Subject: New corded robotic pool cleaner for our 2-season range

Hello,

We sell pool care under our own label and have it made under contract. We want a corded robot that cleans the floor, walls and waterline of family pools by itself and changes direction without help. We plan on 100,000 a year.

It should travel at 11 m a minute or more and pump at least 12 m³ an hour with a clean filter. It must hold back grit of 0.1 mm, and store 2.5 litres of debris or 1 kg wet. Owners should empty it from above, at the poolside, without tools. They should also be able to replace the scrubbing surfaces without tools, because we send those by post.

It works down to 5 m, in chlorinated or salted water and full sun, and its electrics must be IP68. It keeps the poolside supply we already sell: 29 V DC, 120 W. The floating cable is 18 m long and 10 mm thick, with two power cores and one for commands. People will haul the robot out by that cable while it is full of water, so allow for a 200 N upward pull. The water should then run out by itself. A 12 mm test finger must not reach the pump's moving parts. Owners want to see from the pool's edge that it is running.

It has to fit a locker space 500 by 500 mm and 330 mm high, and weigh no more than 9 kg dry, without its cable.

The manufacturer builds garden and household appliances. It has presses, machining, plastics and rubber moulding, welding, painting and electronics assembly, and regular suppliers of motors, castings, extrusions, textiles, springs and packaging.

Please send us a concept with your reasoning.

Regards,
Product management, pool care

**Design reasoning**

**120 W to drive, pump and steer**

The supply decides more than anything else. Moving 12 m³/h through a fine filter takes most of 120 W, so I give the pump motor 90 W: 3.75 A at 24 V. A 20 W class gearmotor takes 0.8 A, or 19 W. With about 4 W for electronics the total is 113 W.

The obvious way to steer is one gearmotor per track. A second motor of this size brings the total to 132 W, which the supply cannot give. Two half-size motors would fit the budget, but when one track loses its grip on a wall, the other has only half the pull. I therefore use one gearmotor for both tracks and steer with the pump's own water. Sent sideways, nine tenths of 14 m³/h is 3.5 l/s. In a side sleeve of about 880 mm² it runs at 4 m/s, which is worth some 14 N of push. The grille's honeycomb leaves three quarters of that area, where this flow takes 14 kPa, not the pump's 9, so the grille must grow. The price is that steering weakens as the filter clogs.

The gearmotor gives 1.2 N·m at 115 rpm. Its 14-tooth pinion meshes with 53 teeth inside the right front wheel, which gives 4.5 N·m at 30.4 rpm. I allow 3 to 4 N·m for climbing, scrubbing and wet bearings, an estimate still to be tested. At the 65.3 mm pitch radius the pull is 70 N. The belt moves 410 mm a turn, so the robot travels at 12.5 m/min. At the 1.8 N·m current limit a pinion tooth carries 1.8/0.014 = 129 N. Over 16 mm of module 2 that is about 15 MPa, modest for glass-filled PBT.

**Getting torque to the left track**

A cross-shaft between the front wheels comes to mind first. The front brush rules it out: its axis lies 39 mm from the wheel axis and its fins reach 36 mm, which leaves a shaft 3 mm of radius. The rear brush already spans the robot, so its tube becomes the axle. The right track turns the right rear wheel, and hubs, cross pins and tube turn the left one, which drives the left track. If the left track alone grips at the current limit, the tube carries 104 N × 35.9 mm = 3.7 N·m.

The rear brush turns with its wheels, so it scrubs only slightly faster than the robot moves. The front brush does the hard work. Its own 14-tooth gear runs in the same right front wheel at 115 rpm, and its fin tips move at 26 m/min, twice the travel speed. Both brush skins are mats that wrap round their tubes and lock with tabs, so an owner can change them in place.

The tracks have no tensioner. Each is moulded about 7 mm shorter than its 984 mm path and stretched on, which pulls with roughly 35 N. Wheels are acetal on HDPE bushings; neither swells in water, and both run wet. A web ties each wheel shield to the tub's nose, because the track's pull tries to tip the stub axle and open the gear mesh.

**One pump, three outlets**

The pump motor stands upright in a sealed housing, with a 68.5 mm impeller above it. At 2,800 rpm a 24 mm pitch at the leading edge advances 1.12 m/s. Over the 3,510 mm² between hub and rim that is 14 m³/h, so the blades meet the water cleanly at the flow I want. The pitch grows to 48 mm at the trailing edge to build pressure. I estimate 14 m³/h at 9 kPa, still to be tested.

A valve above the impeller chooses between a rear jet and two side jets. A flat flap over the 72 by 71 mm outlet would see 9 kPa × 5,100 mm² = 46 N at 36 mm, or 1.7 N·m. That is twice the 0.8 N·m peak of a small servo. I use a half drum with a window in its crown instead. Pressure on a drum points through its pivot, so the servo has only friction and flow forces to beat. It swings 36° each way through a pair of mitre gears.

The manifold above lies on the diverter's bearings. A side jet lifts it, by an estimated 50 N, so two sprung tabs on the motor lid hold it down.

**Keeping 5 m of water out**

Only the motor unit is sealed; everything else floods. Three shafts leave it, each through an 8 mm lip seal. The housing and lid are PP-GF30. At 5 m the pressure is 0.049 MPa. The most heavily loaded unbroken lid rib carries a 65 mm strip over about 120 mm, which is 5.7 N·m. With its strip of 3 mm plate, the 14 mm deep rib sees about 30 MPa at its tip. Another rib is interrupted to make room for the socket's nut, so the stress there, and creep in warm water, must be worked out before the pressure test.

The main O-ring is 2.5 mm cord in a 1.9 mm gap, a squeeze of 24%. If the housing's tongue moves by its 0.25 mm play, 14% is left. The play must come down to 0.1 mm, which keeps 20%, before the pressure test. A soft gap filler takes the pump motor's roughly 22 W of loss to the wetted wall.

The board hangs under the lid with the pump, servo, socket and lamp, so they are all plugged up before the unit is closed. The gearmotor's lead has a loop so that the lid can be laid aside. No two plugs have the same series and number of poles. The lamp shines through a bent rod to a lens in the nose.

**Dirt in, water out**

Water enters a 150 by 25 mm slot, passes a cloth non-return sleeve and rises into a basket that lifts out under the lid. A coarse cage keeps leaves off the fine panels. Those are 70 µm mesh, about 0.07 m² in all, fitted from inside so that the flow seats them. The basket's floor is a hinged door, so dirt drops out. Rubber flaps at the rear and flanks are held shut by suction and open when the robot is lifted.

The cable is gripped by a clamp screwed to two arms in the shell, so no pull reaches the plug. Each arm takes 100 N at up to 20 mm. On a rib 18 mm deep and about 1.9 mm thick that is some 20 MPa, against a yield stress of about 45 for ASA.

**Making and building 100,000 a year**

At this volume nearly everything is injection moulded, with draft and even walls: ASA for the chassis and the outer skin, PP for the basket, ABS for hidden ducts. The two tubes are sawn from PVC profile and the diverter shaft is turned. Motors, servo, seals, socket, pins and screws are bought.

The motor unit is closed first, then takes impeller, shroud and diverter. The chassis goes onto it, and the shell, brushes and tracks follow. Manifold, basket and lid come last. For service, the side covers unclip and one screw frees each wheel.

**Check against the brief**

- Locker space: met, 442 by 423 by 285 mm over tracks, side covers and handle, within 500 by 500 by 330.
- Mass: 7.5 kg by estimate, which meets 9 kg; to be weighed.
- Speed: met, 12.5 m/min against 11, if the load stays within rated torque.
- Flow of 12 m³/h: to be tested; the estimate is 14.
- Grit of 0.1 mm: the 70 µm mesh meets it; leakage at the door and lid joints is to be tested.
- Debris: met, about 3.3 litres inside the coarse cage, against 2.5; 1 kg, wherever it lies, puts at most 10 N on the door's latch, or 0.7 MPa in its arm.
- Emptying and new scrubbing surfaces without tools: met by thumb latch, lift-out basket and tabbed mats.
- Supply: missed with a clogged filter. With a clean one the robot takes 113 W, which leaves 7 W for the loss in 18 m of cable, so each power core needs over 1.5 mm² of copper. A clogged filter takes the pump to its 4.1 A limit and the total to 122 W; with both motors at their limits it is 131 W. The firmware must cut one of them back, which is to be tested.
- Cable: the socket has three poles, and grommet and clamp fit 10 mm; whether 18 m floats with that copper must be worked out.
- Chlorine, salt and sun: to be tested.
- IP68 at 5 m: to be tested. Plain lip seals take about 0.05 MPa only at low speed; the pump's must be rated for it at 2,800 rpm.
- Cable pull of 200 N: met by calculation in the shell's two arms; the screws and the clamp's grip on the jacket are to be tested.
- Draining: to be tested. The rear grille alone has about 4,800 mm² of openings.
- Test finger: met. The bars in the manifold leave 10.9 mm, the side grilles' cells 10.6 mm and the bars round the pump's intake about 9 mm.
- Cleaning walls and waterline, and turning: to be tested in a tank once the side grilles have grown, together with the trim of the two foam floats.
- Running light: fitted; its visibility in sunlight is to be tested.
- 2-season range: service life is not shown; motors, seals and tracks must be rated for your hours of use.

Three more weak spots stay open. The left track has a single drive path, whose pins must be worked out. The tracks cannot be re-tensioned, and 35 N is little against a 104 N pull, so they need a tensioner or a lower current limit. The front axle still tips by an estimated half degree under pull; its shield must be stiffened.

design.py (build123d, millimetres) builds the pieces and their assembly, and ends with product, the parts list, where each made piece names the folder of its shop programs. Its other words: bodies: what moves as one, the first standing still; joins: how the copies of a body hold; joints: a tree, each at 0 in the pose drawn; after: joints that move first; holds_by: the pair that keeps a setting, or hand, or load; flexible: thin and springy; stops: copies that meet at the end of a range; couples: gears, screws, belts and cables; rolls: how it runs on the floor; cables: drawn only; order: each copy with the way it comes from, and how far; show: about six seconds of the product at work; comes_out: pulls right out; along: threaded on before the wire is fixed; limbs: a latch, tab or flap that bends as part of its piece; carries: the load of its use; yearly: how many are made in a year; spec: the ratings, loads, sizes and flows of such a product; drives: what moves each axis; tools: tool points with their payload. Part 1 of 4:

FILE: design.py
"""A corded, tracked pool cleaning robot. x runs across it (+x is its left), -y is forward."""
import math
from bisect import bisect
from functools import cache

from build123d import *

DRAFT = 0.6
WALL = 2.5
LEAD_IN = 0.5
SHUT_OFF = 4  # degrees, where the two halves of a mould meet on each other
COVE, RIB_COVE, SEAL_COVE = 1.2, 0.6, 0.3  # inside radii: between walls, at the root of a rib or boss, and where a mate lies close

# Skin. Hull rows: height at y = 0, half width, front, rear, and how full the front and the rear corners are.
RIM, RIM_RISE, WIDEST_Y, TAIL_TAPER = 241, 0.045, -30, 0.03
RIM_ROW = (RIM, 156, -177, 168, 3.1, 4.4)
HULL = [(85, 189, -209, 210, 3.3, 4.4), (140, 186, -204, 204, 3.3, 4.4), (195, 175, -193, 189, 3.3, 4.4), RIM_ROW, (RIM + 8, 152, -174, 164, 3.1, 4.4)]
SHELL_WALL, RIM_WIDTH, DECK, DECK_WALL = 3.3, 2.5, 5, 3
SKIRT = [(-240, 96), (-183, 96, 16), (-155, 150, 28), (0, 122, 20), (165, 166, 30), (240, 168)]  # the shell's lower edge: y, z, radius
JET = [(-74, 228, 7), (-68, 178, 10), (-44, 181, 12), (-1, 203, 9), (-2, 231, 7)]  # a side grille's bezel: y, z, radius
JET_THROAT = [(-64.5, 224.5, 4), (-64.5, 192, 4), (-46, 191.5, 9), (-26, 201, 5), (-26, 224.5, 4)]
JET_COMB, JET_END = 146, 126
LENS = [(-4.5, 105, 4.4), (4.5, 105, 4.4), (4.5, 171, 4.4), (-4.5, 171, 4.4)]  # x, z, radius
LENS_RIBS = range(111, 168, 6)  # z
LENS_BARB, LENS_CATCH = (132, 144), [(3.5, 0.2), (4.95, 0.2), (4.95, 0.6), (4.2, 2.4), (3.5, 2.4)]  # from z to z; x, and depth behind the shell's wall
# Crown rows: y, height of the wing tip, the flank's foot (x, z), the spine's shoulder (x, z), the spine's top.
CROWN_HALF, WING_BOW = 175, 3
CROWN = [(-200, 228, 100, 229, 70, 230, 230), (-160, 230, 100, 232, 70, 233, 233), (-130, 229, 105, 240, 72, 247, 249), (-100, 226, 115, 251, 74, 270, 274), (-70, 226, 116, 252, 68, 276, 280),
         (-45, 229, 113, 253, 64, 276, 280), (-10, 234, 84, 257, 60, 276, 280), (40, 238, 80, 258, 56, 275, 279), (100, 240, 80, 259, 54, 274, 277), (135, 242, 82, 256, 56, 268, 270),
         (165, 245, 82, 250, 56, 252, 253), (190, 244, 82, 245, 56, 246, 246)]
SEAM = [(62, -66), (104, -32), (200, -32)]  # between the intermediate cover and the lid
HOOD_Y, HOOD_HALF, HOOD_TOP, VENT = (82, 113), 41, 281, (40, 116, 149)  # the hood over the rear jet; its grille's half width, front and rear
HOOD_SLOTS = (86.6, 7.5, 5.8, 34)  # three more rows of the rear jet, in the hood: front, pitch, width, half length
# Handle rows: x, front, rear, underside, top, seam.
GRIP = [(0, -180, -150, 262, 285, 272), (45, -178, -147, 262, 285, 272), (75, -171, -138, 258, 282, 268), (100, -157, -116, 238, 270, 252), (120, -138, -94, 213, 254, 232), (138, -116, -80, 196, 229, 211)]
GRIP_SCREW, GRIP_SEAT, GROMMET, GROMMET_SEAT, GROMMET_HOLE = (119, -113), 226.5, (62, -128), 236, 21
CABLE_TAB = (60, 74, -168.5, -157, 237)  # the shell's tab ahead of the cable: from x to x, from y to y, top
# The cable's clamp stands under the grommet: its foot's height and its turn; a half's height, wall and bite; its screws from the cable, and its foot's screw
CLAMP_Z, CLAMP_TURN, CLAMP_HALF, CLAMP_SCREW, CLAMP_FOOT, CLAMP_RIB = 212, -70, (14, 3, 0.5), (10.5, 8), (-18, 7), 18
CLAMP_WELL = 231  # the top of the room over the clamp's arms
HINGE, HINGE_X, HINGE_D, LID_OPEN = (154, 247), 56, 6, 107.5  # y, z
CAP, CAP_SCREW, CAP_FOOT = (6.2, 11.5), 8.3, -(HINGE_D + 0.3) / 2  # a hinge cap's half sizes, screws and underside, from the pin
COVER_HOOK, DECK_FRONT = (35, 46), -160  # from x to x

# Running gear. Wheels, bushings and covers are drawn along z, with z = 0 at the chassis' side wall.
SIDE = 162.5
PITCH, TRACK_TEETH, FRONT_TEETH, REAR_TEETH = 10.25, 96, 40, 22
BELT, LUG, COG, TRACK_IN, TRACK_WIDTH = 4, 3, 5, 4.5, 40
FRONT_R, REAR_R = (teeth * PITCH / math.tau for teeth in (FRONT_TEETH, REAR_TEETH))
WHEELBASE = 330.5
FRONT = (-150, FRONT_R + BELT / 2 + LUG)  # y, z
REAR = (FRONT[0] + WHEELBASE, REAR_R + BELT / 2 + LUG)
TRACK_SHORT = 1.8  # the track is drawn as moulded, this far into each wheel: it is stretched on by 7 mm, and pulls with about 35 N
TRACK_AT, TRACK_RUN = (FRONT[0] + TRACK_SHORT, FRONT[1]), WHEELBASE - 2 * TRACK_SHORT
SLOPE = math.degrees(math.atan2(FRONT_R - REAR_R, TRACK_RUN))
AXLE_GAP = math.hypot(TRACK_RUN, FRONT_R - REAR_R)
WHEEL_IN, WHEEL_WEB, WHEEL_OUT = 5, 33.5, 39
STUB_D, FRONT_BUSH_D, JOURNAL_D, SEAT_D, SEAT_END, HEX, PLAY = 31, 36, 26, 35, 22, 22, 0.3
MODULE, RING_TEETH, PINION_TEETH, BACKLASH, GEAR_IN, GEAR_WIDTH = 2, 53, 14, 0.3, 6, 16
MESH = MODULE * (RING_TEETH - PINION_TEETH) / 2
DRIVE_ANGLE = 15
COVER_EDGE, COVER_FACE, COVER_POSTS, COVER_CLIPS = 42.5, 49, [(92, 32), (92, -32), (238, 18), (238, -18)], [(80, -1), (265, 1)]
COVER_GAP, COVER_RING = BELT / 2 + 0.8, (22, 2.5)  # inside the pitch line; the ring round the rear screw: diameter, height
# Brushes: radius over the fins, tube, half length, rows of fins, fins a row, and the chevron's step in degrees.
FRONT_BRUSH_R, SKIN, TUBE_WALL, KEY, STRETCH = 36, 2, 2, 4, 0.975
BRUSHES = {"front": (FRONT_BRUSH_R, 40, 138, 16, 20, 2), "rear": (REAR[1], 50, 143, 12, 11, 0)}
FIRST_ROW, SKIN_SEAM, SKIN_SLIT, SKIN_TABS = 45, 180, 1, (8, 4, 5, 9)  # degrees round the brush; the seam's tabs: count, and half their length, neck and head
HUB_PIN, HUB_PIN_AT, FLOOD_SLOT = (4, 50), 12, (3.1, 8)  # diameter and length; from the tube's end; a slot's sizes
BRUSH_ANGLE = 180 + math.degrees(math.asin((FRONT[1] - FRONT_BRUSH_R) / MESH))
SPINDLE_D, SPINDLE_HEX, HOLDER_IN = 12, 10, 143
# Thread-forming screws: diameter, length, head diameter and height, pilot hole, clearance hole.
SCREW_A, SCREW_B, SCREW_C = (4.8, 19, 9.1, 4, 3.85, 5.2), (3.5, 13, 6.6, 2.9, 2.8, 3.9), (2.9, 9.5, 5.5, 2.4, 2.3, 3.3)
PILOT_A, PILOT_B, PILOT_C = SCREW_A[4], SCREW_B[4], SCREW_C[4]
HOLE_A, HOLE_B, HOLE_C = SCREW_A[5], SCREW_B[5], SCREW_C[5]

# Chassis: its plan (x, y, radius) and its side view (y, z, radius), with a well for each brush.
FLOOR, TUB_TOP, RIB_PITCH, LEDGE = 14, 180, 6, 3
TUB = [(45, -200.5, 200), (118, -191.5, 40), (148, -143), (SIDE - 1, -143), (SIDE - 1, 164, 44)]
TUB_STEP = (1, 4)  # radii of the plan's step behind the nose, which are rounded inside only
TUB_SIDE = [(-129, FLOOR, 4), (133, FLOOR, 4), (134.5, 87, 44), (220, 88), (220, 240), (-220, 240), (-220, 76), (-130.5, 75, 37)]
SHIELD_R, PLATE_IN = 64.5, 160.3
SHIELD_WEB, WEB_NOTCH = (FRONT[0] - 7, 1.6), (150, 136)  # between a wheel shield and the nose: y, and thickness at its foot; the corner of its notch for the shell: x, z
STUB_COVE = 0.8  # the front axle's root radius lies under its bushing's chamfer
HOLDER_SCREWS, STRUT = [(-195, 83), (-143, 24)], (13.5, 16.5, 15)  # y, z; the strut's two diameters, and the length of its foot
BAND_POST, SHELL_LUG = ((90, -193.8), 102.5, SCREW_B), (6.6, 12)
REAR_POST = ((100, 146), 219, SCREW_A)
SHELL_POSTS, BAND_VENTS, BAND_VENT_FOOT = [BAND_POST, REAR_POST], (68, 80), 91  # the air vents lie between these x
INLET, BASKET_Y, SPRINGS, STRIPS = (75, 12.5), 58, (92, 46), (140, 36, 102)  # half sizes about the inlet's middle
INLET_TOP, INLET_WALL, INLET_BEVEL, STRIP_GAP = 44, 2.2, 2, 6.5  # the gap under the strips is as large as the inlet
BYPASS, BYPASS_SCREWS, BYPASS_PLUGS = (-26, 56, 62, 31), [(-17, 45), (47, 45)], [(2, 57), (28, 57)]  # front, rear, top, depth
BYPASS_WINDOW, BYPASS_BARS, BYPASS_HOOD = (-7, 37, 21, 51), (2, 1.8), 25  # from y to y and z to z; the bars behind the flap, and their thickness; how far the hood reaches in
DRAIN_HALF, DRAIN_PLUGS = 84, [(x, 66) for x in (-72, -48, -24, 24, 48, 72)]

# Motor unit
CASE = [(-118, -154, 24), (100, -154, 50), (100, -28, 50), (-118, -28, 50)]  # its plan at the rim
CUP_FLOOR, CUP_D, CUP_FENCE, CASE_FLOOR, CASE_RIM, CASE_WALL, BEAD = 21, 70, 8, 53, 120, 3, 6
# The joint, measured outward from the housing's plan: flange, the tongue's two faces, the lid's spigot; the groove's depth, and its play outside the tongue.
CASE_FLANGE, TONGUE, LID_SPIGOT, GROOVE, TONGUE_PLAY = 3.7, (1.1, -1.35), -3.25, 3.4, 0.25
LID_RIBS, LID_RIB_DEPTH = ((-83, -48, 48, 68), (-110, -42)), 14  # at these x and these y; they bear 5 m of water
CASE_TOP = CASE_RIM + CASE_WALL
CASE_EARS = [(-62, -17), (62, -17), (-90, -165), (76, -165)]
CASE_CLIPS = [((-34, -28), 90), ((34, -28), 90), ((-62, -154), -90), ((18, -154), -90), ((100, -91), 0), ((-118, -104), 180)]  # place, and the way it looks
BARREL_END, FLANGE_SCREWS, GEARBOX_PCD = -28.5, (31.5, 180), 35
FLANGE_RING, FLANGE_GLAND, DRIVE_PIN = (46, 2), (24.8, 2.7), (3, 18, 8.3)  # bore and cord; radius and depth; diameter, length and place
SHAFT_D, SHAFT_FLAT, SEAL_D, SEAL_WIDTH, CORD = 8, 7.2, 16, 5, 2.5
BEARING, BEARING_AT, BEARING_SEAT = (8, 16, 5), -9, 15.96  # ball bearing 688
PUMP, PUMP_D, PUMP_LENGTH, PUMP_EARS, SHROUD_EARS = (0, -76), 60, 92, 38, 53
PUMP_PILOT, CRUSH_RIB, PUMP_TERMINALS = 22, 1, 68  # the motor's centring boss, the diameter of the six ribs that grip it, and the height of its terminals
IMPELLER_D, IMPELLER_Z, BLADES, BELL, GUARD_BARS = 68.5, 148, 3, 138, 24
BLADE_PITCH, BLADE_THICK, BLADE_EDGE = (24, 48), 2.4, 0.8  # at the leading and the trailing edge; in the middle, and at both edges
PIVOT, DRUM_R, DRUM_HALF, SWING, UPRIGHT = 178, 52, 41.5, 36, 44.3
DRUM_WALL, DRUM_SKIRT, DRUM_WINDOW = 2.2, 4.5, (18, 35)  # the window's half sizes: it spans 20 degrees each way, and a side port lies from 22 to 57 degrees
JET_BOX, JET_BOX_FLOOR, JET_FLARE, SADDLE_R = (36, 35.6), 171, 11, DRUM_R - 0.7  # the box's inner half sizes; its sides' degrees
MITRE_MODULE, MITRE_TEETH, MITRE_BACK, MITRE_FRONT = 1.5, 16, 17, 7.5  # back and front: from the cones' apex
MITRE_BORE, MITRE_PLAY, MITRE_END, E_CLIP = (6, 5.2), 0.06, 5.5, (4, 9, 0.7)  # diameter, and over its flat; its shaft ends this far from the apex; DIN 6799: groove, outside, thickness
SERVO, SERVO_TOP, SERVO_HOLES, SERVO_SPLINE = (0, -139.5), 113, [(x, y) for x in (-14, 34) for y in (-5, 5)], 5.9  # standard servo: holes 48 x 10
# The diverter shaft: its hub (diameter, length), the socket for the servo's output (diameter, depth), and the M3 set screw's height.
SHAFT_FOOT, SHAFT_HUB, SHAFT_SOCKET, SET_SCREW_Z = SERVO_TOP + 0.5, (12, 5.6), (6, 5), SERVO_TOP + 3.3
SOCKET, SOCKET_ROOM, LAMP, LIGHT_Z = (51, -134), 30, (-28, -136), 129  # the socket stands off the clamp's axis, so that the cable between them is slack
GUIDE_D, GUIDE_BEND, GUIDE_TIP, GUIDE_FOOT, GUIDE_SLOT = 4.4, 26, (-2.5, -193), 14, 3.4  # under water the light stays in a bend of 12 times the rod's radius
DESICCANT_AT, DESICCANT = (-68, -60), (40, 26, 9)
BOARD_AT, BOARD, BOARD_HOLES = (61, -89, 101), (54, 74), (22.5, 32.5)  # it hangs under the lid, parts downward
VH, XH, XA = (3.96, 7, 16, 1.7), (2.5, 5.6, 10, 1), (2.5, 6.4, 11, 0.95)  # JST VH, XH and XA: pitch, depth, height with the plug, hole; no two plugs have both series and poles alike
PLUGS = {"supply": (0, -30, 0, 3, VH), "drive": (-21, -17, 90, 2, XA), "pump": (-21, 10, 90, 2, VH), "servo": (22, -18, 90, 3, XH), "lamp": (13, -31, 0, 2, XH)}  # on the board: x, y, turn, poles, series
FLOAT_PEGS, FLOAT_SEAT = [(84, -61), (84, -87)], 131
MANIFOLD, DUCT_FLOOR, DUCT_SEAM, DUCT_ROOF, CHIMNEY = [(58, -121.5, 4), (92, -82, 20), (JET_END - 0.5, -66), (JET_END - 0.5, -25), (58, -30.5, 4)], 194, 211, 229, 31
REAR_PORT, DIVIDER_FOOT, PORT_LIP, PLINTH = 18.5, 229.6, 208, (53, 35.5)  # the middle port's half width; the side ports' upper and lower edges; half widths of the raised roof
DUCT_PORT = (-45.5, 17.3, 222.5)  # a side duct's mouth: middle, half width, top
PORT_BARS = (6, 12.5, 1.6)  # they keep a finger out of the middle port: count, pitch, thickness
# Two catches hold the manifold down: the rear one's place from the pump's axis; a tab's half width, thickness and height over the seam; a tooth's half width, reach and height; its play
CATCH_AT, CATCH_TAB, CATCH_TOOTH, CATCH_PLAY = (51, MANIFOLD[-1][1] - PUMP[1]), (6, 2, 6), (2.5, 2.3, 7), 0.2
COVER_SCREW, TAB = (125, -12), 236  # the intermediate cover's screws, and the underside of their tabs

# Filter basket, about its own middle
BASKET, BASKET_FOOT, BASKET_SHOULDER, COLLAR, COLLAR_TOP = (114, 64), 33.5, 221, (104, 54.5), 232
PANEL_Z, PANEL_HALF, PANEL_LIP, PANELS = 130, 76, 1.5, {"long": (92, 4), "short": (46, 2)}  # half width, and fields across
PANEL_DEPTH, PANEL_BARB, PANEL_PAD = WALL + PANEL_LIP, 0.5, 9
BAIL_Z, COARSE_FLOOR, COARSE_MESH, BASKET_LIFT = 226.5, BASKET_FOOT + PLAY, (42, 224), 540
SPOUT_TOP, SPOUT_WALL, SPOUT_FUNNEL, TRAY_LIP = 70, 2.4, 11, (4, 8)  # the funnel's degrees; the lip's height and degrees
CLOTH_THICK, SLEEVE_HEM, SLEEVE_LIPS, SLEEVE_GRIP = 1, 56, (105, 115), 0.2
SPOUT_BEAD, BEAD_Z, BEAD_FROM = 1.5, SPOUT_TOP - 3, INLET[0] - 2  # a bead round each end of the spout: how far it stands out, its height, and the x where it begins
TIE, TIE_TOP, TIE_BITE = (4.8, 1.3), BEAD_Z - 2.5, 0.1  # the cable tie under the beads: width and thickness
DOOR_KNUCKLE, FRAME_KNUCKLE, DOOR_PIN, KNUCKLE_R = (66, 95.5), (96, 103), (3, 14), 3.2  # from x to x; diameter, length
DOOR_HINGE, DOOR_OPEN = (BASKET[1] + PANEL_LIP + KNUCKLE_R, BASKET_FOOT - WALL + KNUCKLE_R), 270 + DRAFT  # folded right back, the door lies flat on the rear panel
TRAY, TRAY_FRONT, TRAY_SCREWS, LID_DUCT = COLLAR_TOP + 2, -29.7, [(88, 20), (88, 96)], 42
LATCH_HALF, LATCH_FOOT, LATCH_BAR, LATCH_SCREW, LATCH_GAP = 42, 264, 276.4, (38, -46), 34  # its foot straddles the manifold's hood
LATCH_BEND, DOOR_LATCH_BEND = 10, 9  # degrees
CABLE_D = 10

# ---------------------------------------------------------------- shapes that the pieces are built from
ALONG_X, ALONG_Y = Plane.YZ, Plane.XZ  # sketch (y, z), depth x; sketch (x, z), depth -y
CUT, KEEP = Mode.SUBTRACT, Mode.INTERSECT


def tan(degrees):
    return math.tan(math.radians(degrees))


def polar(radius, degrees, centre=(0, 0)):
    return centre[0] + radius * math.cos(math.radians(degrees)), centre[1] + radius * math.sin(math.radians(degrees))


def rect(x0, x1, y0, y1, r=0):
    return [(x0, y0, r), (x1, y0, r), (x1, y1, r), (x0, y1, r)]


def both_sides(half):
    """Corners of a symmetric outline, from those of its +x half."""
    return [*half, *((-x, *rest) for x, *rest in reversed(half) if x)]


def about(half_x, half_y, r=0, at=(0, 0)):
    return rect(at[0] - half_x, at[0] + half_x, at[1] - half_y, at[1] + half_y, r)


def hexagon(flats):
    return [polar(flats / math.sqrt(3), 60 * k) for k in range(6)]


def outline(corners, grow=0.0, z=0.0):
    """The closed wire through corners (x, y) or (x, y, radius) at height z, moved outward by grow."""
    spots = [Vector(c[0], c[1], z) for c in corners]
    hand = math.copysign(1, sum(a.cross(b).Z for a, b in zip(spots, spots[1:] + spots[:1])))
    edges, ends = [], []
    for k, spot in enumerate(spots):
        come, go = (spot - spots[k - 1]).normalized(), (spots[(k + 1) % len(spots)] - spot).normalized()
        spot += (come + go).cross(Vector(0, 0, hand)) * (grow / (1 + come.dot(go)))
        turn = math.atan2(come.cross(go).Z * hand, come.dot(go))
        radius = max(corners[k][2] + math.copysign(1, turn) * grow, 0.2) if len(corners[k]) > 2 and corners[k][2] else 0
        leg = radius * math.tan(abs(turn) / 2)
        ends.append((spot - come * leg, spot + (go - come).normalized() * radius * (1 / math.cos(turn / 2) - 1) if radius else None, spot + go * leg))
    for k, (start, middle, end) in enumerate(ends):
        edges += [] if middle is None else [Edge.make_three_point_arc(start, middle, end)]
        edges.append(Edge.make_line(end, ends[(k + 1) % len(ends)][0]))
    return Wire(edges)


def prism(corners, z0, z1, draft=DRAFT, grow=0.0, on=Plane.XY):
    """The outline at z0, drawn to z1; it narrows by draft on the way (negative: it widens)."""
    return Solid.make_loft([on * outline(corners, grow, z0), on * outline(corners, grow - abs(z1 - z0) * tan(draft), z1)], ruled=True)


def box(x0, x1, y0, y1, z0, z1):
    return Solid.make_box(abs(x1 - x0), abs(y1 - y0), abs(z1 - z0), Plane((min(x0, x1), min(y0, y1), min(z0, z1))))


def peg(d, z0, z1, at=(0, 0), draft=DRAFT, on=Plane.XY):
    """A round pin or hole of diameter d at z0, drawn to z1 with draft."""
    start = Plane(on.from_local_coords((*at, z0)), on.x_dir, on.z_dir * math.copysign(1, z1 - z0))
    length = abs(z1 - z0)
    return Solid.make_cone(d / 2, d / 2 - length * tan(draft), length, start) if draft else Solid.make_cylinder(d / 2, length, start)


def turned(profile, at=(0, 0), on=Plane.XY):
    """The profile (radius, z), revolved about the z axis through at."""
    return on.location * Pos(*at) * Solid.revolve(Plane.XZ * Face(outline(profile)), 360, Axis.Z)


def spigot(d, z0, z1, at=(0, 0), draft=DRAFT, on=Plane.XY):
    """A peg whose end at z1 has a lead-in chamfer."""
    tip = d / 2 - (abs(z1 - z0) - LEAD_IN) * tan(draft)
    return turned([(0, z0), (d / 2, z0), (tip, z1 - math.copysign(LEAD_IN, z1 - z0)), (tip - LEAD_IN, z1), (0, z1)], at, on)


def bore(d, z0, z1, at=(0, 0), draft=DRAFT, on=Plane.XY):
    """A hole whose mouth at z0 has a lead-in chamfer."""
    lead = min(LEAD_IN, d / 8)
    return turned([(0, z0), (d / 2 + lead, z0), (d / 2 - lead * tan(draft), z0 + math.copysign(lead, z1 - z0)), (d / 2 - abs(z1 - z0) * tan(draft), z1), (0, z1)], at, on)


def flipped(shape):
    """The same shape on the robot's other side."""
    return shape.mirror(Plane.YZ)


def pair(*shapes):
    return [*shapes, *map(flipped, shapes)]


def ring_of(shape, count, phase=0.0):
    return [shape.rotate(Axis.Z, phase + 360 * k / count) for k in range(count)]


def one(shape):
    """The solid that a boolean left."""
    return max(shape.solids(), key=lambda s: s.volume)


def inside_corners(shape, where=lambda spot: True, hand=1):
    """The sharp inside edges of a shape (hand -1: its outside edges), those whose middle passes where."""
    first, found = {}, []
    for face in shape.faces():
        for edge in face.edges():
            other, middle = first.setdefault(edge, face), edge @ 0.5
            if other is not face and where(middle) and hand * face.normal_at(middle).cross(other.normal_at(middle)).dot(edge % 0.5) < -0.75:
                found.append(edge)
    return found


def level(*heights):
    return lambda spot: any(abs(spot.Z - z) < 0.01 for z in heights)


def coved(room, where, radius=COVE):
    """A room that is to be cut out, with its edges rounded."""
    return room.fillet(radius, inside_corners(room, where, -1))


def rooted(feature, z, radius=RIB_COVE, on=Plane.XY):
    """A rib, boss or wall with its root rounded into the face at z, on which it stands."""
    inward = math.copysign(1, z - on.to_local_coords(feature.center()).Z)
    base = on * box(-300, 300, -300, 300, z, z + inward * 20)
    both = one(feature.fuse(base))
    return one(both.fillet(radius, inside_corners(both)) - base)


def boss(outside, pilot, z0, z1, at=(0, 0), on=Plane.XY):
    """A screw boss with its mouth at z0 and its root at z1."""
    return one(peg(outside, z0, z1, at, -DRAFT, on) - bore(pilot, z0, z1, at, on=on))


def axle(side, centre, spin=0.0):
    """The place of what is drawn along z, on the left (1) or right (-1) side wall, turned by spin in the side view."""
    return Plane((side * SIDE, *centre), (0, *polar(1, spin)), (side, 0, 0)).location


def even(rows, count):
    """Rows at even steps of their first size, on curves that pass through the given rows and never overshoot them."""
    rates = [[(v - u) / (b[0] - a[0]) for u, v in zip(a, b)] for a, b in zip(rows, rows[1:])]
    slopes = [rates[0], *([2 * p * q / (p + q) if p * q > 0 else 0 for p, q in zip(a, b)] for a, b in zip(rates, rates[1:])), rates[-1]]
    out = []
    for i in range(count):
        s = rows[0][0] + (rows[-1][0] - rows[0][0]) * i / (count - 1)
        k = min(bisect([r[0] for r in rows], s), len(rows) - 1) - 1
        h = rows[k + 1][0] - rows[k][0]
        t = (s - rows[k][0]) / h
        out.append([(1 + 2 * t) * (1 - t) ** 2 * a + t * (1 - t) ** 2 * h * p + t * t * (3 - 2 * t) * b + t * t * (t - 1) * h * q for a, b, p, q in zip(rows[k], rows[k + 1], slopes[k], slopes[k + 1])])
    return out


# ---------------------------------------------------------------- the skin
def girth(row, inset=0.0, z=None):
    """The body's outline at one of its rows, moved in by inset. It lies parallel to the rim, or level at z."""
    height, half, front, rear, front_power, rear_power = row

    def spot(angle):
        c, s = math.cos(angle), math.sin(angle)
        depth, power = (rear - WIDEST_Y, rear_power) if s > 0 else (WIDEST_Y - front, front_power)
        reach = (abs(c) ** power + abs(s) ** power) ** (-1 / power)
        y = WIDEST_Y + depth * reach * s
        return Vector(half * reach * c * (1 - TAIL_TAPER * max(reach * s, 0) ** 2), y)

    angles = [math.radians(90 + 10 * k) for k in range(36)]
    spots = [spot(a) + (spot(a - 0.01) - spot(a + 0.01)).normalized().cross(Vector(0, 0, inset)) for a in angles]
    return Wire([Edge.make_spline([Vector(p.X, p.Y, height + RIM_RISE * p.Y if z is None else z) for p in spots], periodic=True, parameters=list(range(37)))])


@cache
def hull(inset=0.0):
    """The shell's outer shape, or the room inside it."""
    return Solid.make_loft([girth(row, inset) for row in even(HULL, 7)])


def rim_z(y):
    return RIM + RIM_RISE * y


def under_rim(depth):
    return prism([(-300, 0), (300, 0), (300, rim_z(300) - depth), (-300, rim_z(-300) - depth)], -300, 300, 0, on=ALONG_X)


def top_plan(inset, draft=1.0):
    """The rim's outline, moved in by inset, as an upright prism that narrows upward by draft."""
    return Solid.make_loft([girth(RIM_ROW, inset + (z - RIM) * tan(draft), z) for z in (215, 300)], ruled=True)


def under_skirt(lift=0.0, draft=0.0):
    """All that lies below the shell's lower edge, lifted by lift, and further toward both sides by draft."""
    corners = [(-240, -50), (240, -50), *reversed(SKIRT)]
    return Solid.make_loft([ALONG_X * outline(corners, lift + abs(x) * tan(draft), x) for x in ((-240, 0, 240) if draft else (-240, 240))], ruled=True)


@cache
def crown(drop=0.0):
    """All that lies under the black top, or drop below it: two wings, two flanks and the spine, with blends between them."""
    rows, sections = even(CROWN, 40), []
    for k, (y, _, foot_x, _, spine_x, *_) in enumerate(rows):
        before, after = rows[max(k - 1, 0)], rows[min(k + 1, len(rows) - 1)]
        lower = lambda i: rows[k][i] - drop * math.hypot(1, (after[i] - before[i]) / (after[0] - before[0]))
        a, b, c = Vector(CROWN_HALF, y, lower(1)), Vector(foot_x - 0.3 * drop, y, lower(3)), Vector(spine_x - 0.3 * drop, y, lower(5))
        crest = Vector(spine_x / 2, y, lower(6))
        bow = Vector((CROWN_HALF + foot_x) / 2, y, (a.Z + b.Z) / 2 + WING_BOW)
        b0, b1, c0, c1 = b + (bow - b) * 0.15, b + (c - b) * 0.2, c + (b - c) * 0.2, c + (crest - c) * 0.15
        half = [(a, bow, b0), (b0, b, b1), (b1, c0), (c0, c, c1)]
        over = lambda p: Vector(-p.X, p.Y, p.Z)
        runs = [*half, (c1, crest, over(crest), over(c1)), *([over(p) for p in run[::-1]] for run in half[::-1])]
        base = Vector(CROWN_HALF, y, 150)
        sections.append(Wire([*(Edge.make_bezier(*run) for run in runs), Edge.make_line(over(a), over(base)), Edge.make_line(over(base), base), Edge.make_line(base, a)]))
    return Solid.make_loft(sections)


@cache
def grip(inset=0.0, side=0, past=0.0):
    """The handle's outer shape, or the room inside it. side 1 or -1 gives what lies above or below its seam, and past beyond the seam."""
    rows, sections = even([(-x, *rest) for x, *rest in GRIP[:0:-1]] + GRIP, 41), []
    for k, row in enumerate(rows):
        before, after = rows[max(k - 1, 0)], rows[min(k + 1, len(rows) - 1)]
        x, (y0, y1, z0, z1) = row[0], (row[i] + inset * math.hypot(1, (after[i] - before[i]) / (after[0] - before[0])) * (1 if i % 2 else -1) for i in range(1, 5))
        seam = row[5] - side * past
        arcs = [Edge.make_bezier((x, y0, seam), (x, y0 + 0.6, z), (x, (y0 + y1) / 2, z), (x, y1 - 0.6, z), (x, y1, seam)) for z in (z1 + (z1 - seam) / 7, z0 + (z0 - seam) / 7)]
        sections.append(Wire([arcs[side < 0], Edge.make_line((x, y1, seam), (x, y0, seam))] if side else arcs))
    return Solid.make_loft(sections)


# ---------------------------------------------------------------- running gear
DRIVE, BRUSH = polar(MESH, DRIVE_ANGLE, FRONT), polar(MESH, BRUSH_ANGLE, FRONT)


def tooth_outline(module, teeth, root, tip, thin, z):
    """An involute gear's outline at height z, with a tooth on +x that is thinner by thin."""
    base, involute = module * teeth / 2 * math.cos(math.radians(20)), lambda a: math.tan(a) - a
    half = lambda r: math.degrees((math.pi * module / 2 - thin) / (module * teeth) + involute(math.radians(20)) - involute(math.acos(min(base / r, 1))))
    foot, edges = max(root, base), []
    for k in range(teeth):
        spot = lambda r, hand, ahead=0: (*polar(r, 360 * (k + ahead) / teeth + hand * half(r)), z)
        edges += [Edge.make_line(spot(root, -1), spot(foot, -1))] if root < foot else []
        edges += [Edge.make_three_point_arc(*(spot(r, -1) for r in (foot, (foot + tip) / 2, tip))), Edge.make_line(spot(tip, -1), spot(tip, 1)),
                  Edge.make_three_point_arc(*(spot(r, 1) for r in (tip, (foot + tip) / 2, foot)))]
        edges += [Edge.make_line(spot(foot, 1), spot(root, 1))] if root < foot else []
        edges.append(Edge.make_line(spot(root, 1), spot(root, -1, 1)))
    return Wire(edges)


def gear(teeth, root, tip, thin, z0, z1):
    lean = abs(z1 - z0) * tan(DRAFT)
    return Solid.make_loft([tooth_outline(MODULE, teeth, root, tip, thin, z0), tooth_outline(MODULE, teeth, root - lean, tip - lean, thin + 2.2 * lean, z1)], ruled=True)


def sprocket(pitch_r, teeth, cove=0):
    """A track wheel's toothed outside, with a groove on +x."""
    root, tip, corners = pitch_r - BELT / 2 - COG - 0.3, pitch_r - BELT / 2 + 0.1, []
    for k in range(teeth):
        corners += [(*polar(r, 360 * (k + 0.5) / teeth + math.degrees(side / r)), cove * (r == root)) for r, side in ((root, -1.6), (tip, -1.3), (tip, 1.3), (root, 1.6))]
    return prism(corners, WHEEL_OUT, WHEEL_IN)


def track_places():
    """Each tooth's place on the pitch line, from the track's front round: x is along the track and -y is outward."""
    front_arc, rear_arc = FRONT_R * math.radians(90 + SLOPE), REAR_R * math.radians(90 - SLOPE)
    lower, upper = [], []
    for k in range(TRACK_TEETH // 2 + 1):
        run = k * 2 * (front_arc + TRACK_RUN + rear_arc) / TRACK_TEETH - front_arc
        centre, r, bent, slide = (0, FRONT_R, min(run, 0), max(run, 0)) if run < TRACK_RUN else (AXLE_GAP, REAR_R, run - TRACK_RUN, 0)
        angle = SLOPE + math.degrees(bent / r)
        lower.append(Pos(centre) * Rot(Z=angle) * Pos(slide, -r))
        upper.append(Pos(centre) * Rot(Z=180 - angle) * Pos(-slide, -r))
    return lower + upper[-2:0:-1]


def round_both(front_r, rear_r, z):
    """The outline round two circles on the x axis, an axle gap apart."""
    angle, rear = math.degrees(math.acos((front_r - rear_r) / AXLE_GAP)), (AXLE_GAP, 0)
    a, b, c, d = (*polar(front_r, angle), z), (*polar(front_r, -angle), z), (*polar(rear_r, -angle, rear), z), (*polar(rear_r, angle, rear), z)
    return Wire([Edge.make_three_point_arc(a, (-front_r, 0, z), b), Edge.make_line(b, c), Edge.make_three_point_arc(c, (AXLE_GAP + rear_r, 0, z), d), Edge.make_line(d, a)])


def racetrack(*levels):
    """A solid round both wheels, through levels (z, how far outside the pitch line)."""
    return Solid.make_loft([round_both(FRONT_R + out, REAR_R + out, z) for z, out in levels], ruled=True)


def make_track():
    """An endless belt of 85 Shore A with cogs inside and cross lugs outside. The cogs stop short of the wheels' flanges."""
    edge, lean = TRACK_IN + TRACK_WIDTH, TRACK_WIDTH / 2 * tan(DRAFT)
    middle = (TRACK_IN + edge) / 2
    rounded = lambda half, z0, z1, mid: [(half - lean, z0), (half, mid), (half - lean, z1), (lean - half, z1), (-half, mid), (lean - half, z0)]
    lug = Solid.make_loft([ALONG_Y * outline(rounded(5, TRACK_IN + 0.2, edge - 0.2, middle), z=0.5), ALONG_Y * outline(rounded(1.8, TRACK_IN + 3.5, edge - 3.5, middle), z=BELT / 2 + LUG)], ruled=True)
    cog = Solid.make_loft([ALONG_Y * outline(rounded(2.5, TRACK_IN + 0.5, WHEEL_OUT - 0.5, middle), z=-0.5), ALONG_Y * outline(rounded(1.5, TRACK_IN + 1.5, WHEEL_OUT - 1, middle), z=-BELT / 2 - COG)], ruled=True)
    with BuildPart() as track:
        add(racetrack((TRACK_IN, BELT / 2 - lean), (middle, BELT / 2), (edge, BELT / 2 - lean)))
        add(racetrack((TRACK_IN, lean - BELT / 2), (middle, -BELT / 2), (edge, lean - BELT / 2)), mode=CUT)
        places = track_places()
        add([*(place * cog for place in places), *(place * lug for place in places[::2])])
    return track.part


def make_front_wheel():
    """Track teeth outside, ring gear inside, four windows in a ribbed web."""
    flange, web_top = FRONT_R - BELT / 2 + 0.2, WHEEL_WEB + WALL
    with BuildPart() as wheel:
        add([sprocket(FRONT_R, FRONT_TEETH), peg(2 * flange - 0.6, WHEEL_OUT, WHEEL_OUT + WALL, draft=0)])
        add(gear(RING_TEETH, RING_TEETH - 1.1, RING_TEETH + 1.35 * MODULE, -BACKLASH - 0.2, WHEEL_IN - 0.1, WHEEL_WEB + 0.5), mode=CUT)
        add(coved(peg(2 * RING_TEETH + 7, WHEEL_OUT + WALL, web_top, draft=3), level(web_top), RIB_COVE), mode=CUT)
        add([rooted(peg(FRONT_BUSH_D + 5.6, WHEEL_WEB + 0.5, WHEEL_IN), WHEEL_WEB + 0.5, COVE), *ring_of(prism(rect(24, RING_TEETH + 4, -0.8, 0.8), web_top, web_top + 2.5), 4, 45)])
        add(ring_of(prism([(27, -8, 9), (49, -19, 3), (51.5, 0, 30), (49, 19, 3), (27, 8, 9)], web_top, WHEEL_WEB, 0), 4), mode=CUT)
        add(bore(FRONT_BUSH_D + PLAY, web_top, WHEEL_IN), mode=CUT)
    return wheel.part


def make_front_bushing():
    """The front wheel runs on it. Two lugs key it into the chassis' stub, and its flange keeps the wheel on."""
    shoulder = WHEEL_WEB + WALL + PLAY
    with BuildPart() as bushing:
        add([spigot(FRONT_BUSH_D, shoulder, 0), peg(FRONT_BUSH_D + 8, shoulder, shoulder + WALL, draft=0)])
        add(bore(STUB_D + 0.2, 0, shoulder + WALL), mode=CUT)
        add(ring_of(prism(rect(STUB_D / 2 - 2.5, STUB_D / 2 + 1, -1.5, 1.5), shoulder + WALL, shoulder - 12), 2))
    return bushing.part


def make_wheel_disc():
    """Keys onto the bushing's lugs, under the wheel's one screw."""
    with BuildPart() as disc:
        with BuildSketch():
            Circle(FRONT_BUSH_D / 2)
            Circle(HOLE_A / 2, mode=CUT)
        extrude(amount=WALL)
        with BuildSketch():
            Circle(STUB_D / 2 - 0.4)
            Circle(STUB_D / 2 - 2, mode=CUT)
            Rectangle(STUB_D, 3.4, mode=CUT)
        extrude(amount=-2)
    return disc.part


def cored_holes(d, z0, z1):
    return ring_of(peg(d, z0, z1, (7.2, 0)), 6)


def make_rear_wheel():
    """A toothed cup with a hexagon socket in its floor."""
    cup = REAR_R - BELT / 2 - COG - 3
    with BuildPart() as wheel:
        add([sprocket(REAR_R, REAR_TEETH, RIB_COVE), peg(2 * REAR_R - BELT - 0.2, WHEEL_OUT, WHEEL_OUT + WALL, draft=0)])
        add(peg(2 * cup, WHEEL_IN - 0.1, WHEEL_OUT), mode=CUT)
        add(prism(hexagon(HEX + 5.6), WHEEL_OUT, SEAT_END + 2.5))
        fillet(inside_corners(wheel.part, lambda spot: level(WHEEL_OUT)(spot) and math.hypot(spot.X, spot.Y) < cup), COVE)
        add([prism(hexagon(HEX + 0.2), SEAT_END + 2.5, WHEEL_OUT), *cored_holes(4.6, WHEEL_OUT + WALL, WHEEL_OUT), peg(HOLE_A, WHEEL_OUT, WHEEL_OUT + WALL, draft=0)], mode=CUT)
    return wheel.part


def make_rear_bushing():
    """Ribbed outside; pushed over the hub's journal into the arm's open seat, it locks the rear brush in."""
    with BuildPart() as bushing:
        add([peg(SEAT_D - 3.4, SEAT_END, -3), peg(SEAT_D + 3, SEAT_END, SEAT_END + 2, draft=0)])
        add(ring_of(one(spigot(SEAT_D + 0.08, SEAT_END, -3) & prism(rect(14, 19, -1.3, 1.3), SEAT_END, -3)), 12))
        add(bore(JOURNAL_D + PLAY + 0.2, -3, SEAT_END + 2), mode=CUT)
    return bushing.part


def hub_plug(brush):
    """A hub's flange, with six slots that let the air out of the tube, and the slotted spigot that slips in between the tube's two keys."""
    _, tube, half, *_ = BRUSHES[brush]
    end, inside, (wide, long) = half - SIDE, tube - 2 * TUBE_WALL, FLOOD_SLOT
    halves = spigot(inside - 0.4, end, end - 22).cut(peg(inside - 5.4, end - 22, end), *ring_of(prism(rect(inside / 2 - 5, inside, -KEY / 2 - 0.1, KEY / 2 + 0.1), end, end - 23, -DRAFT), 2))
    slots = ring_of(prism(about(wide / 2, long / 2, 1, (inside / 2 - 5.2, 0)), end, end + WALL, 0), 6)
    return [one(peg(tube + 2 * SKIN + 2, end, end + WALL, draft=0).cut(*slots)), *halves.solids()]


def hub_pin_hole(d, z):
    return peg(d, -HUB_PIN[1], HUB_PIN[1], (0, z), 0, ALONG_Y)


def make_rear_hub():
    """A cross pin ties it into the tube, so that both wheels, their hubs and the tube are one axle."""
    end = BRUSHES["rear"][2] - SIDE
    with BuildPart() as hub:
        add([*hub_plug("rear"), peg(JOURNAL_D + 6, end + WALL, -3 - PLAY), spigot(JOURNAL_D + 0.2, -3 - PLAY, SEAT_END + 2.5), prism(hexagon(HEX), SEAT_END + 2.5, WHEEL_OUT)])
        add([rear_hub_room(), *cored_holes(4.8, WHEEL_OUT, SEAT_END - 0.5), bore(PILOT_A, WHEEL_OUT, SEAT_END - 0.5), hub_pin_hole(HUB_PIN[0] - 0.05, end - HUB_PIN_AT)], mode=CUT)
    return hub.part


def rear_hub_room():
    end = BRUSHES["rear"][2] - SIDE
    return turned([(0, end), (13.4, end), (13.2, -6), (10.5, -5), (10.2, SEAT_END - 0.5), (0, SEAT_END - 0.5)])


def front_hub(top):
    end = BRUSHES["front"][2] - SIDE
    return [*hub_plug("front"), peg(SPINDLE_D + 0.2, end + WALL, top)], peg(7, end, top - WALL)


def make_idle_hub():
    body, room = front_hub(0)
    with BuildPart() as hub:
        add(body)
        add(room, mode=CUT)
    return hub.part


def make_drive_hub():
    body, room = front_hub(GEAR_IN)
    with BuildPart() as hub:
        add([*body, prism(hexagon(SPINDLE_HEX), GEAR_IN, GEAR_IN + GEAR_WIDTH - WALL)])
        add([room, bore(PILOT_B, GEAR_IN + GEAR_WIDTH - WALL, GEAR_IN - WALL)], mode=CUT)
    return hub.part


def pinion(hub_d):
    """The toothed rim, web and hub of the two gears that run inside the right front wheel."""
    root = PINION_TEETH - 1.25 * MODULE
    return gear(PINION_TEETH, root, PINION_TEETH + MODULE, BACKLASH, GEAR_IN + GEAR_WIDTH, GEAR_IN), turned(
        [(hub_d / 2, GEAR_IN), (root - 2, GEAR_IN), (root - 2.2, GEAR_IN + GEAR_WIDTH - WALL), (hub_d / 2 + 0.2, GEAR_IN + GEAR_WIDTH - WALL)])


def make_brush_gear():
    teeth, groove = pinion(14.6)
    top = GEAR_IN + GEAR_WIDTH
    with BuildPart() as wheel:
        add(teeth)
        add([groove, prism(hexagon(SPINDLE_HEX + 0.2), GEAR_IN, top - WALL), peg(HOLE_B, top - WALL, top, draft=0)], mode=CUT)
    return wheel.part


def flatted(d, flat, z0, z1, draft=0.0, shape=peg):
    """A shaft end or bore with one flat, on +x."""
    return one(shape(d, z0, z1, draft=draft) & prism(rect(-d, flat - d / 2, -d, d), z0, z1, draft))


def make_drive_pinion():
    """A slot through its hub takes the shaft's cross pin."""
    teeth, groove = pinion(13)
    top, (pin, length, _) = GEAR_IN + GEAR_WIDTH, DRIVE_PIN
    with BuildPart() as wheel:
        add(teeth)
        add(groove, mode=CUT)
        add(prism(about(length / 2 + 1, pin / 2 + 2), GEAR_IN, top - 1, -DRAFT))
        add([bore(SHAFT_D + 0.35, GEAR_IN, top - WALL), prism(about(length / 2 + 0.2, pin / 2 + 0.12), GEAR_IN, top - WALL), peg(4.4, top - WALL, top, draft=0)], mode=CUT)
    return wheel.part


def brush_tube(brush):
    _, tube, half, *_ = BRUSHES[brush]
    with BuildPart() as part:
        with BuildSketch():
            Circle(tube / 2)
            Circle(tube / 2 - TUBE_WALL, mode=CUT)
            with PolarLocations(tube / 2 - TUBE_WALL - 0.5, 2):  # two keys take the hubs' torque
                Rectangle(3, KEY)
        extrude(amount=half, both=True)
    return part.part


def make_front_tube():
    return brush_tube("front")


def make_rear_tube():
    with BuildPart() as part:
        add(brush_tube("rear"))
        add([hub_pin_hole(HUB_PIN[0] + 0.1, side * (BRUSHES["rear"][2] - HUB_PIN_AT)) for side in (-1, 1)], mode=CUT)
    return part.part


def fin_rows(brush):
    """The degrees of the rows of fins; none stands on the seam."""
    rows = BRUSHES[brush][3]
    return [row for row in (FIRST_ROW + 360 * k / rows for k in range(rows)) if row != SKIN_SEAM]


def chevron(brush, z):
    """The degrees by which a row of fins is turned at z."""
    *_, half, _, count, step = BRUSHES[brush]
    return (abs(z) / half - 0.5) * count / 2 * step


def fin_places(brush):
    """Each fin's place along its row."""
    *_, half, _, count, _ = BRUSHES[brush]
    return [Pos(Z=z) * Rot(Z=chevron(brush, z)) for z in (half * ((2 * k + 1) / count - 1) for k in range(count))]


def skin_seam(brush):
    """A slit that follows the chevron and runs round T-shaped tabs."""
    (_, tube, half, *_), (count, long, neck, head) = BRUSHES[brush], SKIN_TABS
    tab = [(-long, -neck), (0, -neck), (0, -head), (long, -head), (long, head), (0, head), (0, neck), (-long, neck)]
    line = [(tube / 2 * tan(chevron(brush, z)) + a, z + b) for z in (half * ((2 * k + 1) / count - 1) for k in range(count)) for a, b in tab]
    corners = [(-30, -2 * half), (line[0][0], -2 * half), *line, (line[-1][0], 2 * half), (-30, 2 * half)]
    flap = lambda grow: prism(corners, tube / 2 - 3, tube / 2 + SKIN + 1, 0, grow, ALONG_X)
    return one(one(flap(SKIN_SLIT / 2) - flap(-SKIN_SLIT / 2)) & box(0, tube, -15, 15, -half - 1, half + 1)).rotate(Axis.Z, SKIN_SEAM)


def brush_skin(brush):
    """A mat with rows of slit fins, stretched round its tube and locked by tabs, so that it is changed on the robot. It is moulded round, not flat"""
    radius, tube, half, _, count, _ = BRUSHES[brush]
    length = 2 * half / count
    fin = Solid.make_loft([ALONG_X * outline(rect(-t, t, -w, w), z=r) for r, t, w in ((tube / 2 + 1, 0.9, length / 2 - 0.55), (radius - 0.02, 0.5, length / 2 - 0.75))], ruled=True)
    with BuildPart() as skin:
        with BuildSketch():
            Circle(tube / 2 + SKIN)
            Circle(STRETCH * tube / 2, mode=CUT)
        extrude(amount=half, both=True)
        add(skin_seam(brush), mode=CUT)
        add([place * fin.rotate(Axis.Z, row) for place in fin_places(brush) for row in fin_rows(brush)])
    return skin.part


def make_front_brush():
    return brush_skin("front")


def make_rear_brush():
    return brush_skin("rear")


def make_brush_bushing():
    start = HOLDER_IN - SIDE
    with BuildPart() as bushing:
        add([peg(23, start, start - 2, draft=0), spigot(17.08, start, start + 15)])
        add(bore(SPINDLE_D + PLAY + 0.25, start - 2, start + 15), mode=CUT)
    return bushing.part


def make_side_cover():
    """A bevelled, tapering plate on four posts, with three ribs, a slotted ring and two clips whose grooves snap over the chassis wall."""
    inside, (ring, high) = COVER_FACE - WALL, COVER_RING
    with BuildPart() as cover:
        add(racetrack((COVER_EDGE, -COVER_GAP), (COVER_EDGE + 2.5, -COVER_GAP - 0.1), (COVER_EDGE + 3.7, -COVER_GAP - 1.7), (COVER_FACE, -17)))
        add(racetrack((COVER_EDGE, -COVER_GAP - 2.1), (COVER_EDGE + 1.3, -COVER_GAP - 2.3), (inside, -17)), mode=CUT)
        add([*(peg(10, inside + 0.5, 0, at) for at in COVER_POSTS), *(Pos(AXLE_GAP) * tube(ring, ring - 3, inside - high, inside + 0.5).cut(box(-2, 2, -ring, ring, 0, COVER_FACE))).solids()])
        add([prism([(60, t0 - 0.7), (275, t1 - 0.7), (275, t1 + 0.7), (60, t0 + 0.7)], inside + 0.5, inside - 3) for t0, t1 in ((35, 14.5), (0, 0), (-35, -14.5))])
        add([prism(about(1.7, 6, at=(at, 0)), COVER_FACE - 1, -9) for at, _ in COVER_CLIPS])
        add([bore(5.8, 0, inside, at) for at in COVER_POSTS], mode=CUT)
        for at, hand in COVER_CLIPS:
            add(prism([(at + hand * 0.4, -3.3), (at + hand * 3, -3.3), (at + hand * 3, 1.5), (at + hand * 0.4, 0.3)], -8, 8, 0, on=ALONG_Y), mode=CUT)
            add(prism([(at, -9), (at + hand * 2, -9), (at + hand * 2, -4.5), (at + hand * 1.2, -4.5)], -8, 8, 0, on=ALONG_Y), mode=CUT)
    return cover.part


# ---------------------------------------------------------------- chassis
INSIDE = FLOOR + WALL
BYPASS_FOOT = INSIDE + 0.9  # the bypass cover ends just over the shelf
STRIP_PLUGS = [*((x, BASKET_Y + hand * STRIPS[1]) for x in (-130, -68, -22, 22, 68, 130) for hand in (-1, 1)), (-STRIPS[2], BASKET_Y), (STRIPS[2], BASKET_Y)]
SPRING_PLACES = [(a * SPRINGS[0], BASKET_Y + b * SPRINGS[1]) for a in (-1, 1) for b in (-1, 1)]


def tub_side(inset=0.0):
    return prism(TUB_SIDE, -200, 200, 0, -inset, ALONG_X)


def tub_plan(inset=0.0):
    return prism(both_sides(TUB), FLOOR - 1, TUB_TOP + 45, -DRAFT, -inset)


def tub_room(inset=WALL, cove=0.0):
    """The tub's inside, with a sump under the pump's motor."""
    plan = [*TUB[:2], *((*corner, radius) for corner, radius in zip(TUB[2:4], TUB_STEP)), TUB[4]]
    room = one(prism(both_sides(plan), FLOOR - 1, TUB_TOP + 45, -DRAFT, -inset) & tub_side(inset))
    room = coved(room, lambda spot: spot.Z < TUB_TOP, cove) if cove else room
    return room.fuse(turned([(0, FLOOR - 0.5), (38, FLOOR - 0.5), (44, INSIDE + 0.5), (0, INSIDE + 0.5)], PUMP))


def rib_stations(shift=0.0):
    """Points one rib pitch apart on the left half of the tub's plan, each with the way along it and the way out."""
    wire = outline(both_sides(TUB))
    count = round(wire.length / RIB_PITCH)
    stations = [(wire.position_at((k + shift) / count), wire.tangent_at((k + shift) / count)) for k in range(count)]
    return [(spot, way, way.cross(Vector(0, 0, 1))) for spot, way in stations if spot.X > 2]


def tub_ribs():
    """The upright ribs of the band over the front brush, and of the rear and its corners."""
    section = ((-1.2, -0.5), (-0.35, 1.2), (0.35, 1.2), (1.2, -0.5))
    return pair(*(prism([tuple(spot + way * a + out * b)[:2] for a, b in section], 72, TUB_TOP, -DRAFT, 0.1) for spot, way, out in rib_stations()
                  if spot.Y > 35 or spot.Y < SHIELD_WEB[0] - 5 and abs(spot.X - BAND_POST[0][0]) > 5.5))


def band_vents():
    """Two notches on each side let the air out of the nose; the shell covers all but their foot."""
    section = ((-1.2, -2.6), (-1.2, 1.1), (1.2, 1.1), (1.2, -2.6))
    return pair(*(prism([tuple(spot + way * a + out * b)[:2] for a, b in section], BAND_VENT_FOOT, BAND_POST[1] + 2, -SHUT_OFF) for spot, way, out in rib_stations(0.5)
                  if spot.Y < 0 and BAND_VENTS[0] < spot.X < BAND_VENTS[1]))

def inboard():
    """All that lies inboard of the left side plate, whose inner face has draft."""
    return prism([(0, -50), (PLATE_IN + 62 * tan(DRAFT), -50), (PLATE_IN - 288 * tan(DRAFT), 300), (0, 300)], -300, 300, 0, on=ALONG_Y)


def shelf():
    """Carries the track's lower run."""
    return prism(rect(-88, 140, FLOOR + 0.1, FLOOR + 3.2), SIDE - 1.5, SIDE + 37.5, on=ALONG_X)


def side_plate():
    """The left wheel shield and rear arm, with what stands on them."""
    arm = [(FRONT[0], FLOOR + 1), (150, FLOOR + 1), (206, 20, 14), (206, 62, 14), (150, 70), (FRONT[0], 62)]
    shield = peg(2 * SHIELD_R, SIDE - 5, SIDE + 3.8, FRONT, on=ALONG_X) & prism(rect(-300, 0, FLOOR - 2, 200), SIDE - 5, SIDE + 4, on=ALONG_X)
    hollow = peg(2 * SHIELD_R - 4.6, SIDE + 3.8, SIDE, FRONT, on=ALONG_X) & prism(rect(-300, 0, FLOOR, 200), SIDE + 4, SIDE, on=ALONG_X)
    plate = one(one(shield).cut(coved(one(hollow), lambda spot: spot.X < SIDE + 3)).fuse(prism(arm, SIDE - 5, SIDE, on=ALONG_X)) - inboard())
    plate = one(plate.fuse(shelf()))
    plate = plate.fillet(COVE, inside_corners(plate, lambda spot: abs(spot.X - SIDE) < 0.01 and INSIDE < spot.Z < INSIDE + 1))
    top = WHEEL_WEB + 2 * WALL + PLAY
    stub = peg(STUB_D, -0.5, top - 2.5).cut(peg(STUB_D - 5, top, -0.5), *ring_of(prism(rect(10, 20, -1.7, 1.7), top, top - 16), 2))
    thrust = peg(FRONT_BUSH_D + 5.6, -0.5, WHEEL_IN - PLAY) - peg(FRONT_BUSH_D + 0.6, WHEEL_IN, -0.5)
    return [plate, *(axle(1, FRONT) * rooted(one(s), 0, STUB_COVE) for s in (stub, thrust, boss(9, PILOT_A, top, -0.5))), axle(1, REAR) * rooted(peg(SEAT_D + 5.4, -0.5, SEAT_END), 0, COVE),
            *(axle(1, TRACK_AT, -SLOPE) * boss(5.3, 2.4, 6, -0.5, at) for at in COVER_POSTS),
            *(rooted(boss(7, PILOT_B, SIDE + BYPASS[3] - 2, SIDE - 0.5, at, ALONG_X), SIDE, on=ALONG_X) for at in BYPASS_SCREWS)]


def web_notch():
    """The room that the left shield's web leaves for the shell's lower edge."""
    y, (x, z) = SHIELD_WEB[0], WEB_NOTCH
    return prism(rect(y - 3, y + 3, z, TUB_TOP), x, SIDE + 1, -SHUT_OFF, on=ALONG_X)


def shield_web():
    """Ties the left wheel shield to the tub's nose ahead of the axle, and so keeps the axle square against the track's pull."""
    y, thick = SHIELD_WEB
    return one(prism(rect(TUB[1][0], SIDE - 2, y - thick / 2, y + thick / 2), FRONT[1], TUB_TOP, -DRAFT) - web_notch())


def bypass_slots():
    """Through the left flank, and on into a hood that is open toward the front; the bars between them carry the flap."""
    (front, rear, sill, top), (bars, thick) = BYPASS_WINDOW, BYPASS_BARS
    pitch = (top - sill + thick) / (bars + 1)
    return [prism(rect(front, rear, sill + k * pitch, sill + (k + 1) * pitch - thick, 1.5), SIDE + 1, SIDE - BYPASS_HOOD, on=ALONG_X) for k in range(bars + 1)]


def side_holes():
    """What the left slide cuts through the side wall."""
    through = lambda d, at: peg(d, SIDE + 1, SIDE - 5, at, 0, ALONG_X)
    return [axle(1, REAR) * peg(SEAT_D, SEAT_END, -4), axle(1, REAR) * prism(rect(0, 40, -13.6, 13.6), SEAT_END, -4), axle(1, BRUSH, BRUSH_ANGLE) * prism(rect(-7, 40, -7, 7, 6.9), 5, -4),
            *(through(HOLE_B, at) for at in HOLDER_SCREWS), *(through(4, at) for at in BYPASS_PLUGS), *bypass_slots(),
            *(axle(1, TRACK_AT, -SLOPE) * prism(rect(*sorted((at + hand * 0.48, at - hand * 2.3)), -6, 6), 1, -5) for at, hand in COVER_CLIPS)]


def drain_holes():
    width = 2 * DRAIN_HALF / 7
    windows = [prism(rect(width * k - DRAIN_HALF + 1.5, width * (k + 1) - DRAIN_HALF - 1.5, z, z + 17), -150, -125, on=ALONG_Y) for k in range(7) for z in (22, 42)]
    return [*windows, *(peg(4.2, -150, -130, at, on=ALONG_Y) for at in DRAIN_PLUGS)]


def shell_post(at, top, screw, inset=0.0):
    return peg(screw[2] + 2.4 + 2 * (WALL - inset), top - inset, 40, at, -DRAFT)


def floor_holes():
    """What the lower half of the mould cuts: the inlet with its bevelled mouth, the bores of the posts, a pocket under each bypass hood, and the holes for plugs and bypass."""
    posts = [s for at, top, screw in SHELL_POSTS for s in pair(shell_post(at, top, screw, WALL), peg(screw[5], top - WALL, top, at, 0))]
    mouth = prism(about(*INLET, 3, (0, BASKET_Y)), FLOOR + INLET_BEVEL + PLAY, FLOOR - 1, -45)
    pocket = prism(rect(SIDE - BYPASS_HOOD, PLATE_IN - 1, 0.3, BYPASS_WINDOW[1] - 0.2, 2), FLOOR - 1, BYPASS_WINDOW[2] - 2.2)
    grid = [prism(about(2.2, 2.2, at=(SIDE + 8 + 7 * i, -9.5 + 7 * k)), FLOOR - 1, INSIDE + 1) for i in range(3) for k in range(8)]
    return [prism(about(*INLET, 3, (0, BASKET_Y)), INLET_TOP, FLOOR - 1, -DRAFT), mouth, *posts, *(peg(9, 94, FLOOR - 1, at, -DRAFT) for at in CASE_EARS),
            *(peg(4.2, FLOOR - 1, INSIDE, at, 0) for at in STRIP_PLUGS), *pair(pocket, *grid)]


def floor_features():
    """What stands inside the tub: the inlet's collar, posts for shell and motor unit, spring seats, basket guides, the bypass hoods and the drain grille's ribs."""
    posts = [s for at in CASE_EARS for s in (rooted(peg(14, 96.5, FLOOR, at, -DRAFT), INSIDE, COVE), rooted(peg(9.2, CASE_RIM - CASE_WALL, 96, at, -DRAFT), 96.5, COVE))]
    guide = lambda *plan: rooted(prism(rect(*plan), 48, FLOOR, -DRAFT), INSIDE)
    guides = [*(guide(BASKET[0] + 2.2, SIDE, y - 0.8, y + 0.8) for y in (64, 106)), guide(94.2, 95.8, -24, BASKET_Y - BASKET[1] - 2)]
    seats = [one(rooted(peg(14.7, INSIDE + 5, FLOOR, at, -DRAFT), INSIDE) - bore(11.2, INSIDE + 5, INSIDE, at)) for at in SPRING_PLACES]
    well = one(tub_side(6.5) & box(-200, 200, 120, 170, 30, 150))
    ribs = [one(prism(rect(x - 0.7, x + 0.7, 129.5, 162), 95, FLOOR, -DRAFT) - well) for x in (12, 36, 60)]
    return [rooted(prism(about(*INLET, 3, (0, BASKET_Y)), INLET_TOP, FLOOR, -DRAFT, INLET_WALL), INSIDE, COVE), *posts, *seats,
            *pair(*(shell_post(*post) for post in SHELL_POSTS), *guides, rooted(prism(rect(SIDE - BYPASS_HOOD - 2.2, SIDE, -2, 39), 53, FLOOR, -DRAFT), INSIDE), *ribs)]


def make_chassis():
    """The tub that carries everything. A ledge round its top closes the gap to the shell."""
    ledge = one((hull(SHELL_WALL + 0.4) & under_skirt(LEDGE + WALL, DRAFT)) - under_skirt(LEDGE, DRAFT))
    room = tub_room(cove=COVE)
    with BuildPart() as chassis:
        add([tub_plan(), *tub_ribs(), *pair(shield_web())])
        add(one(tub_side() & under_skirt(LEDGE + WALL / 2, DRAFT)), mode=KEEP)
        add([ledge, *pair(*side_plate()), turned([(0, FLOOR - 3), (38.5, FLOOR - 3), (45, FLOOR + 0.5), (0, FLOOR + 0.5)], PUMP)])
        fillet(inside_corners(chassis.part, lambda spot: abs(spot.Y - SHIELD_WEB[0]) < 2 and abs(spot.X) < PLATE_IN and 90 < spot.Z < 120), RIB_COVE)
        add(room, mode=CUT)
        inner = one(tub_plan(WALL - 0.4) & tub_side(WALL - 0.4))
        add([one(feature & inner) for feature in floor_features()])
        add([*floor_holes(), *pair(*side_holes()), *drain_holes(), *band_vents(), axle(-1, DRIVE) * peg(22.2, 1, -5), *(peg(PILOT_A, CASE_RIM - CASE_WALL, 93, at) for at in CASE_EARS)], mode=CUT)
    return chassis.part


def plug(length, on, at):
    """A rubber stem and head that is pulled through a hole; it begins inside its flap."""
    return turned([(0, -1), (2, -1), (2, length + 0.05), (3.1, length + 0.05), (3.1, length + 1), (1.6, length + 3), (0, length + 3)], at, on)
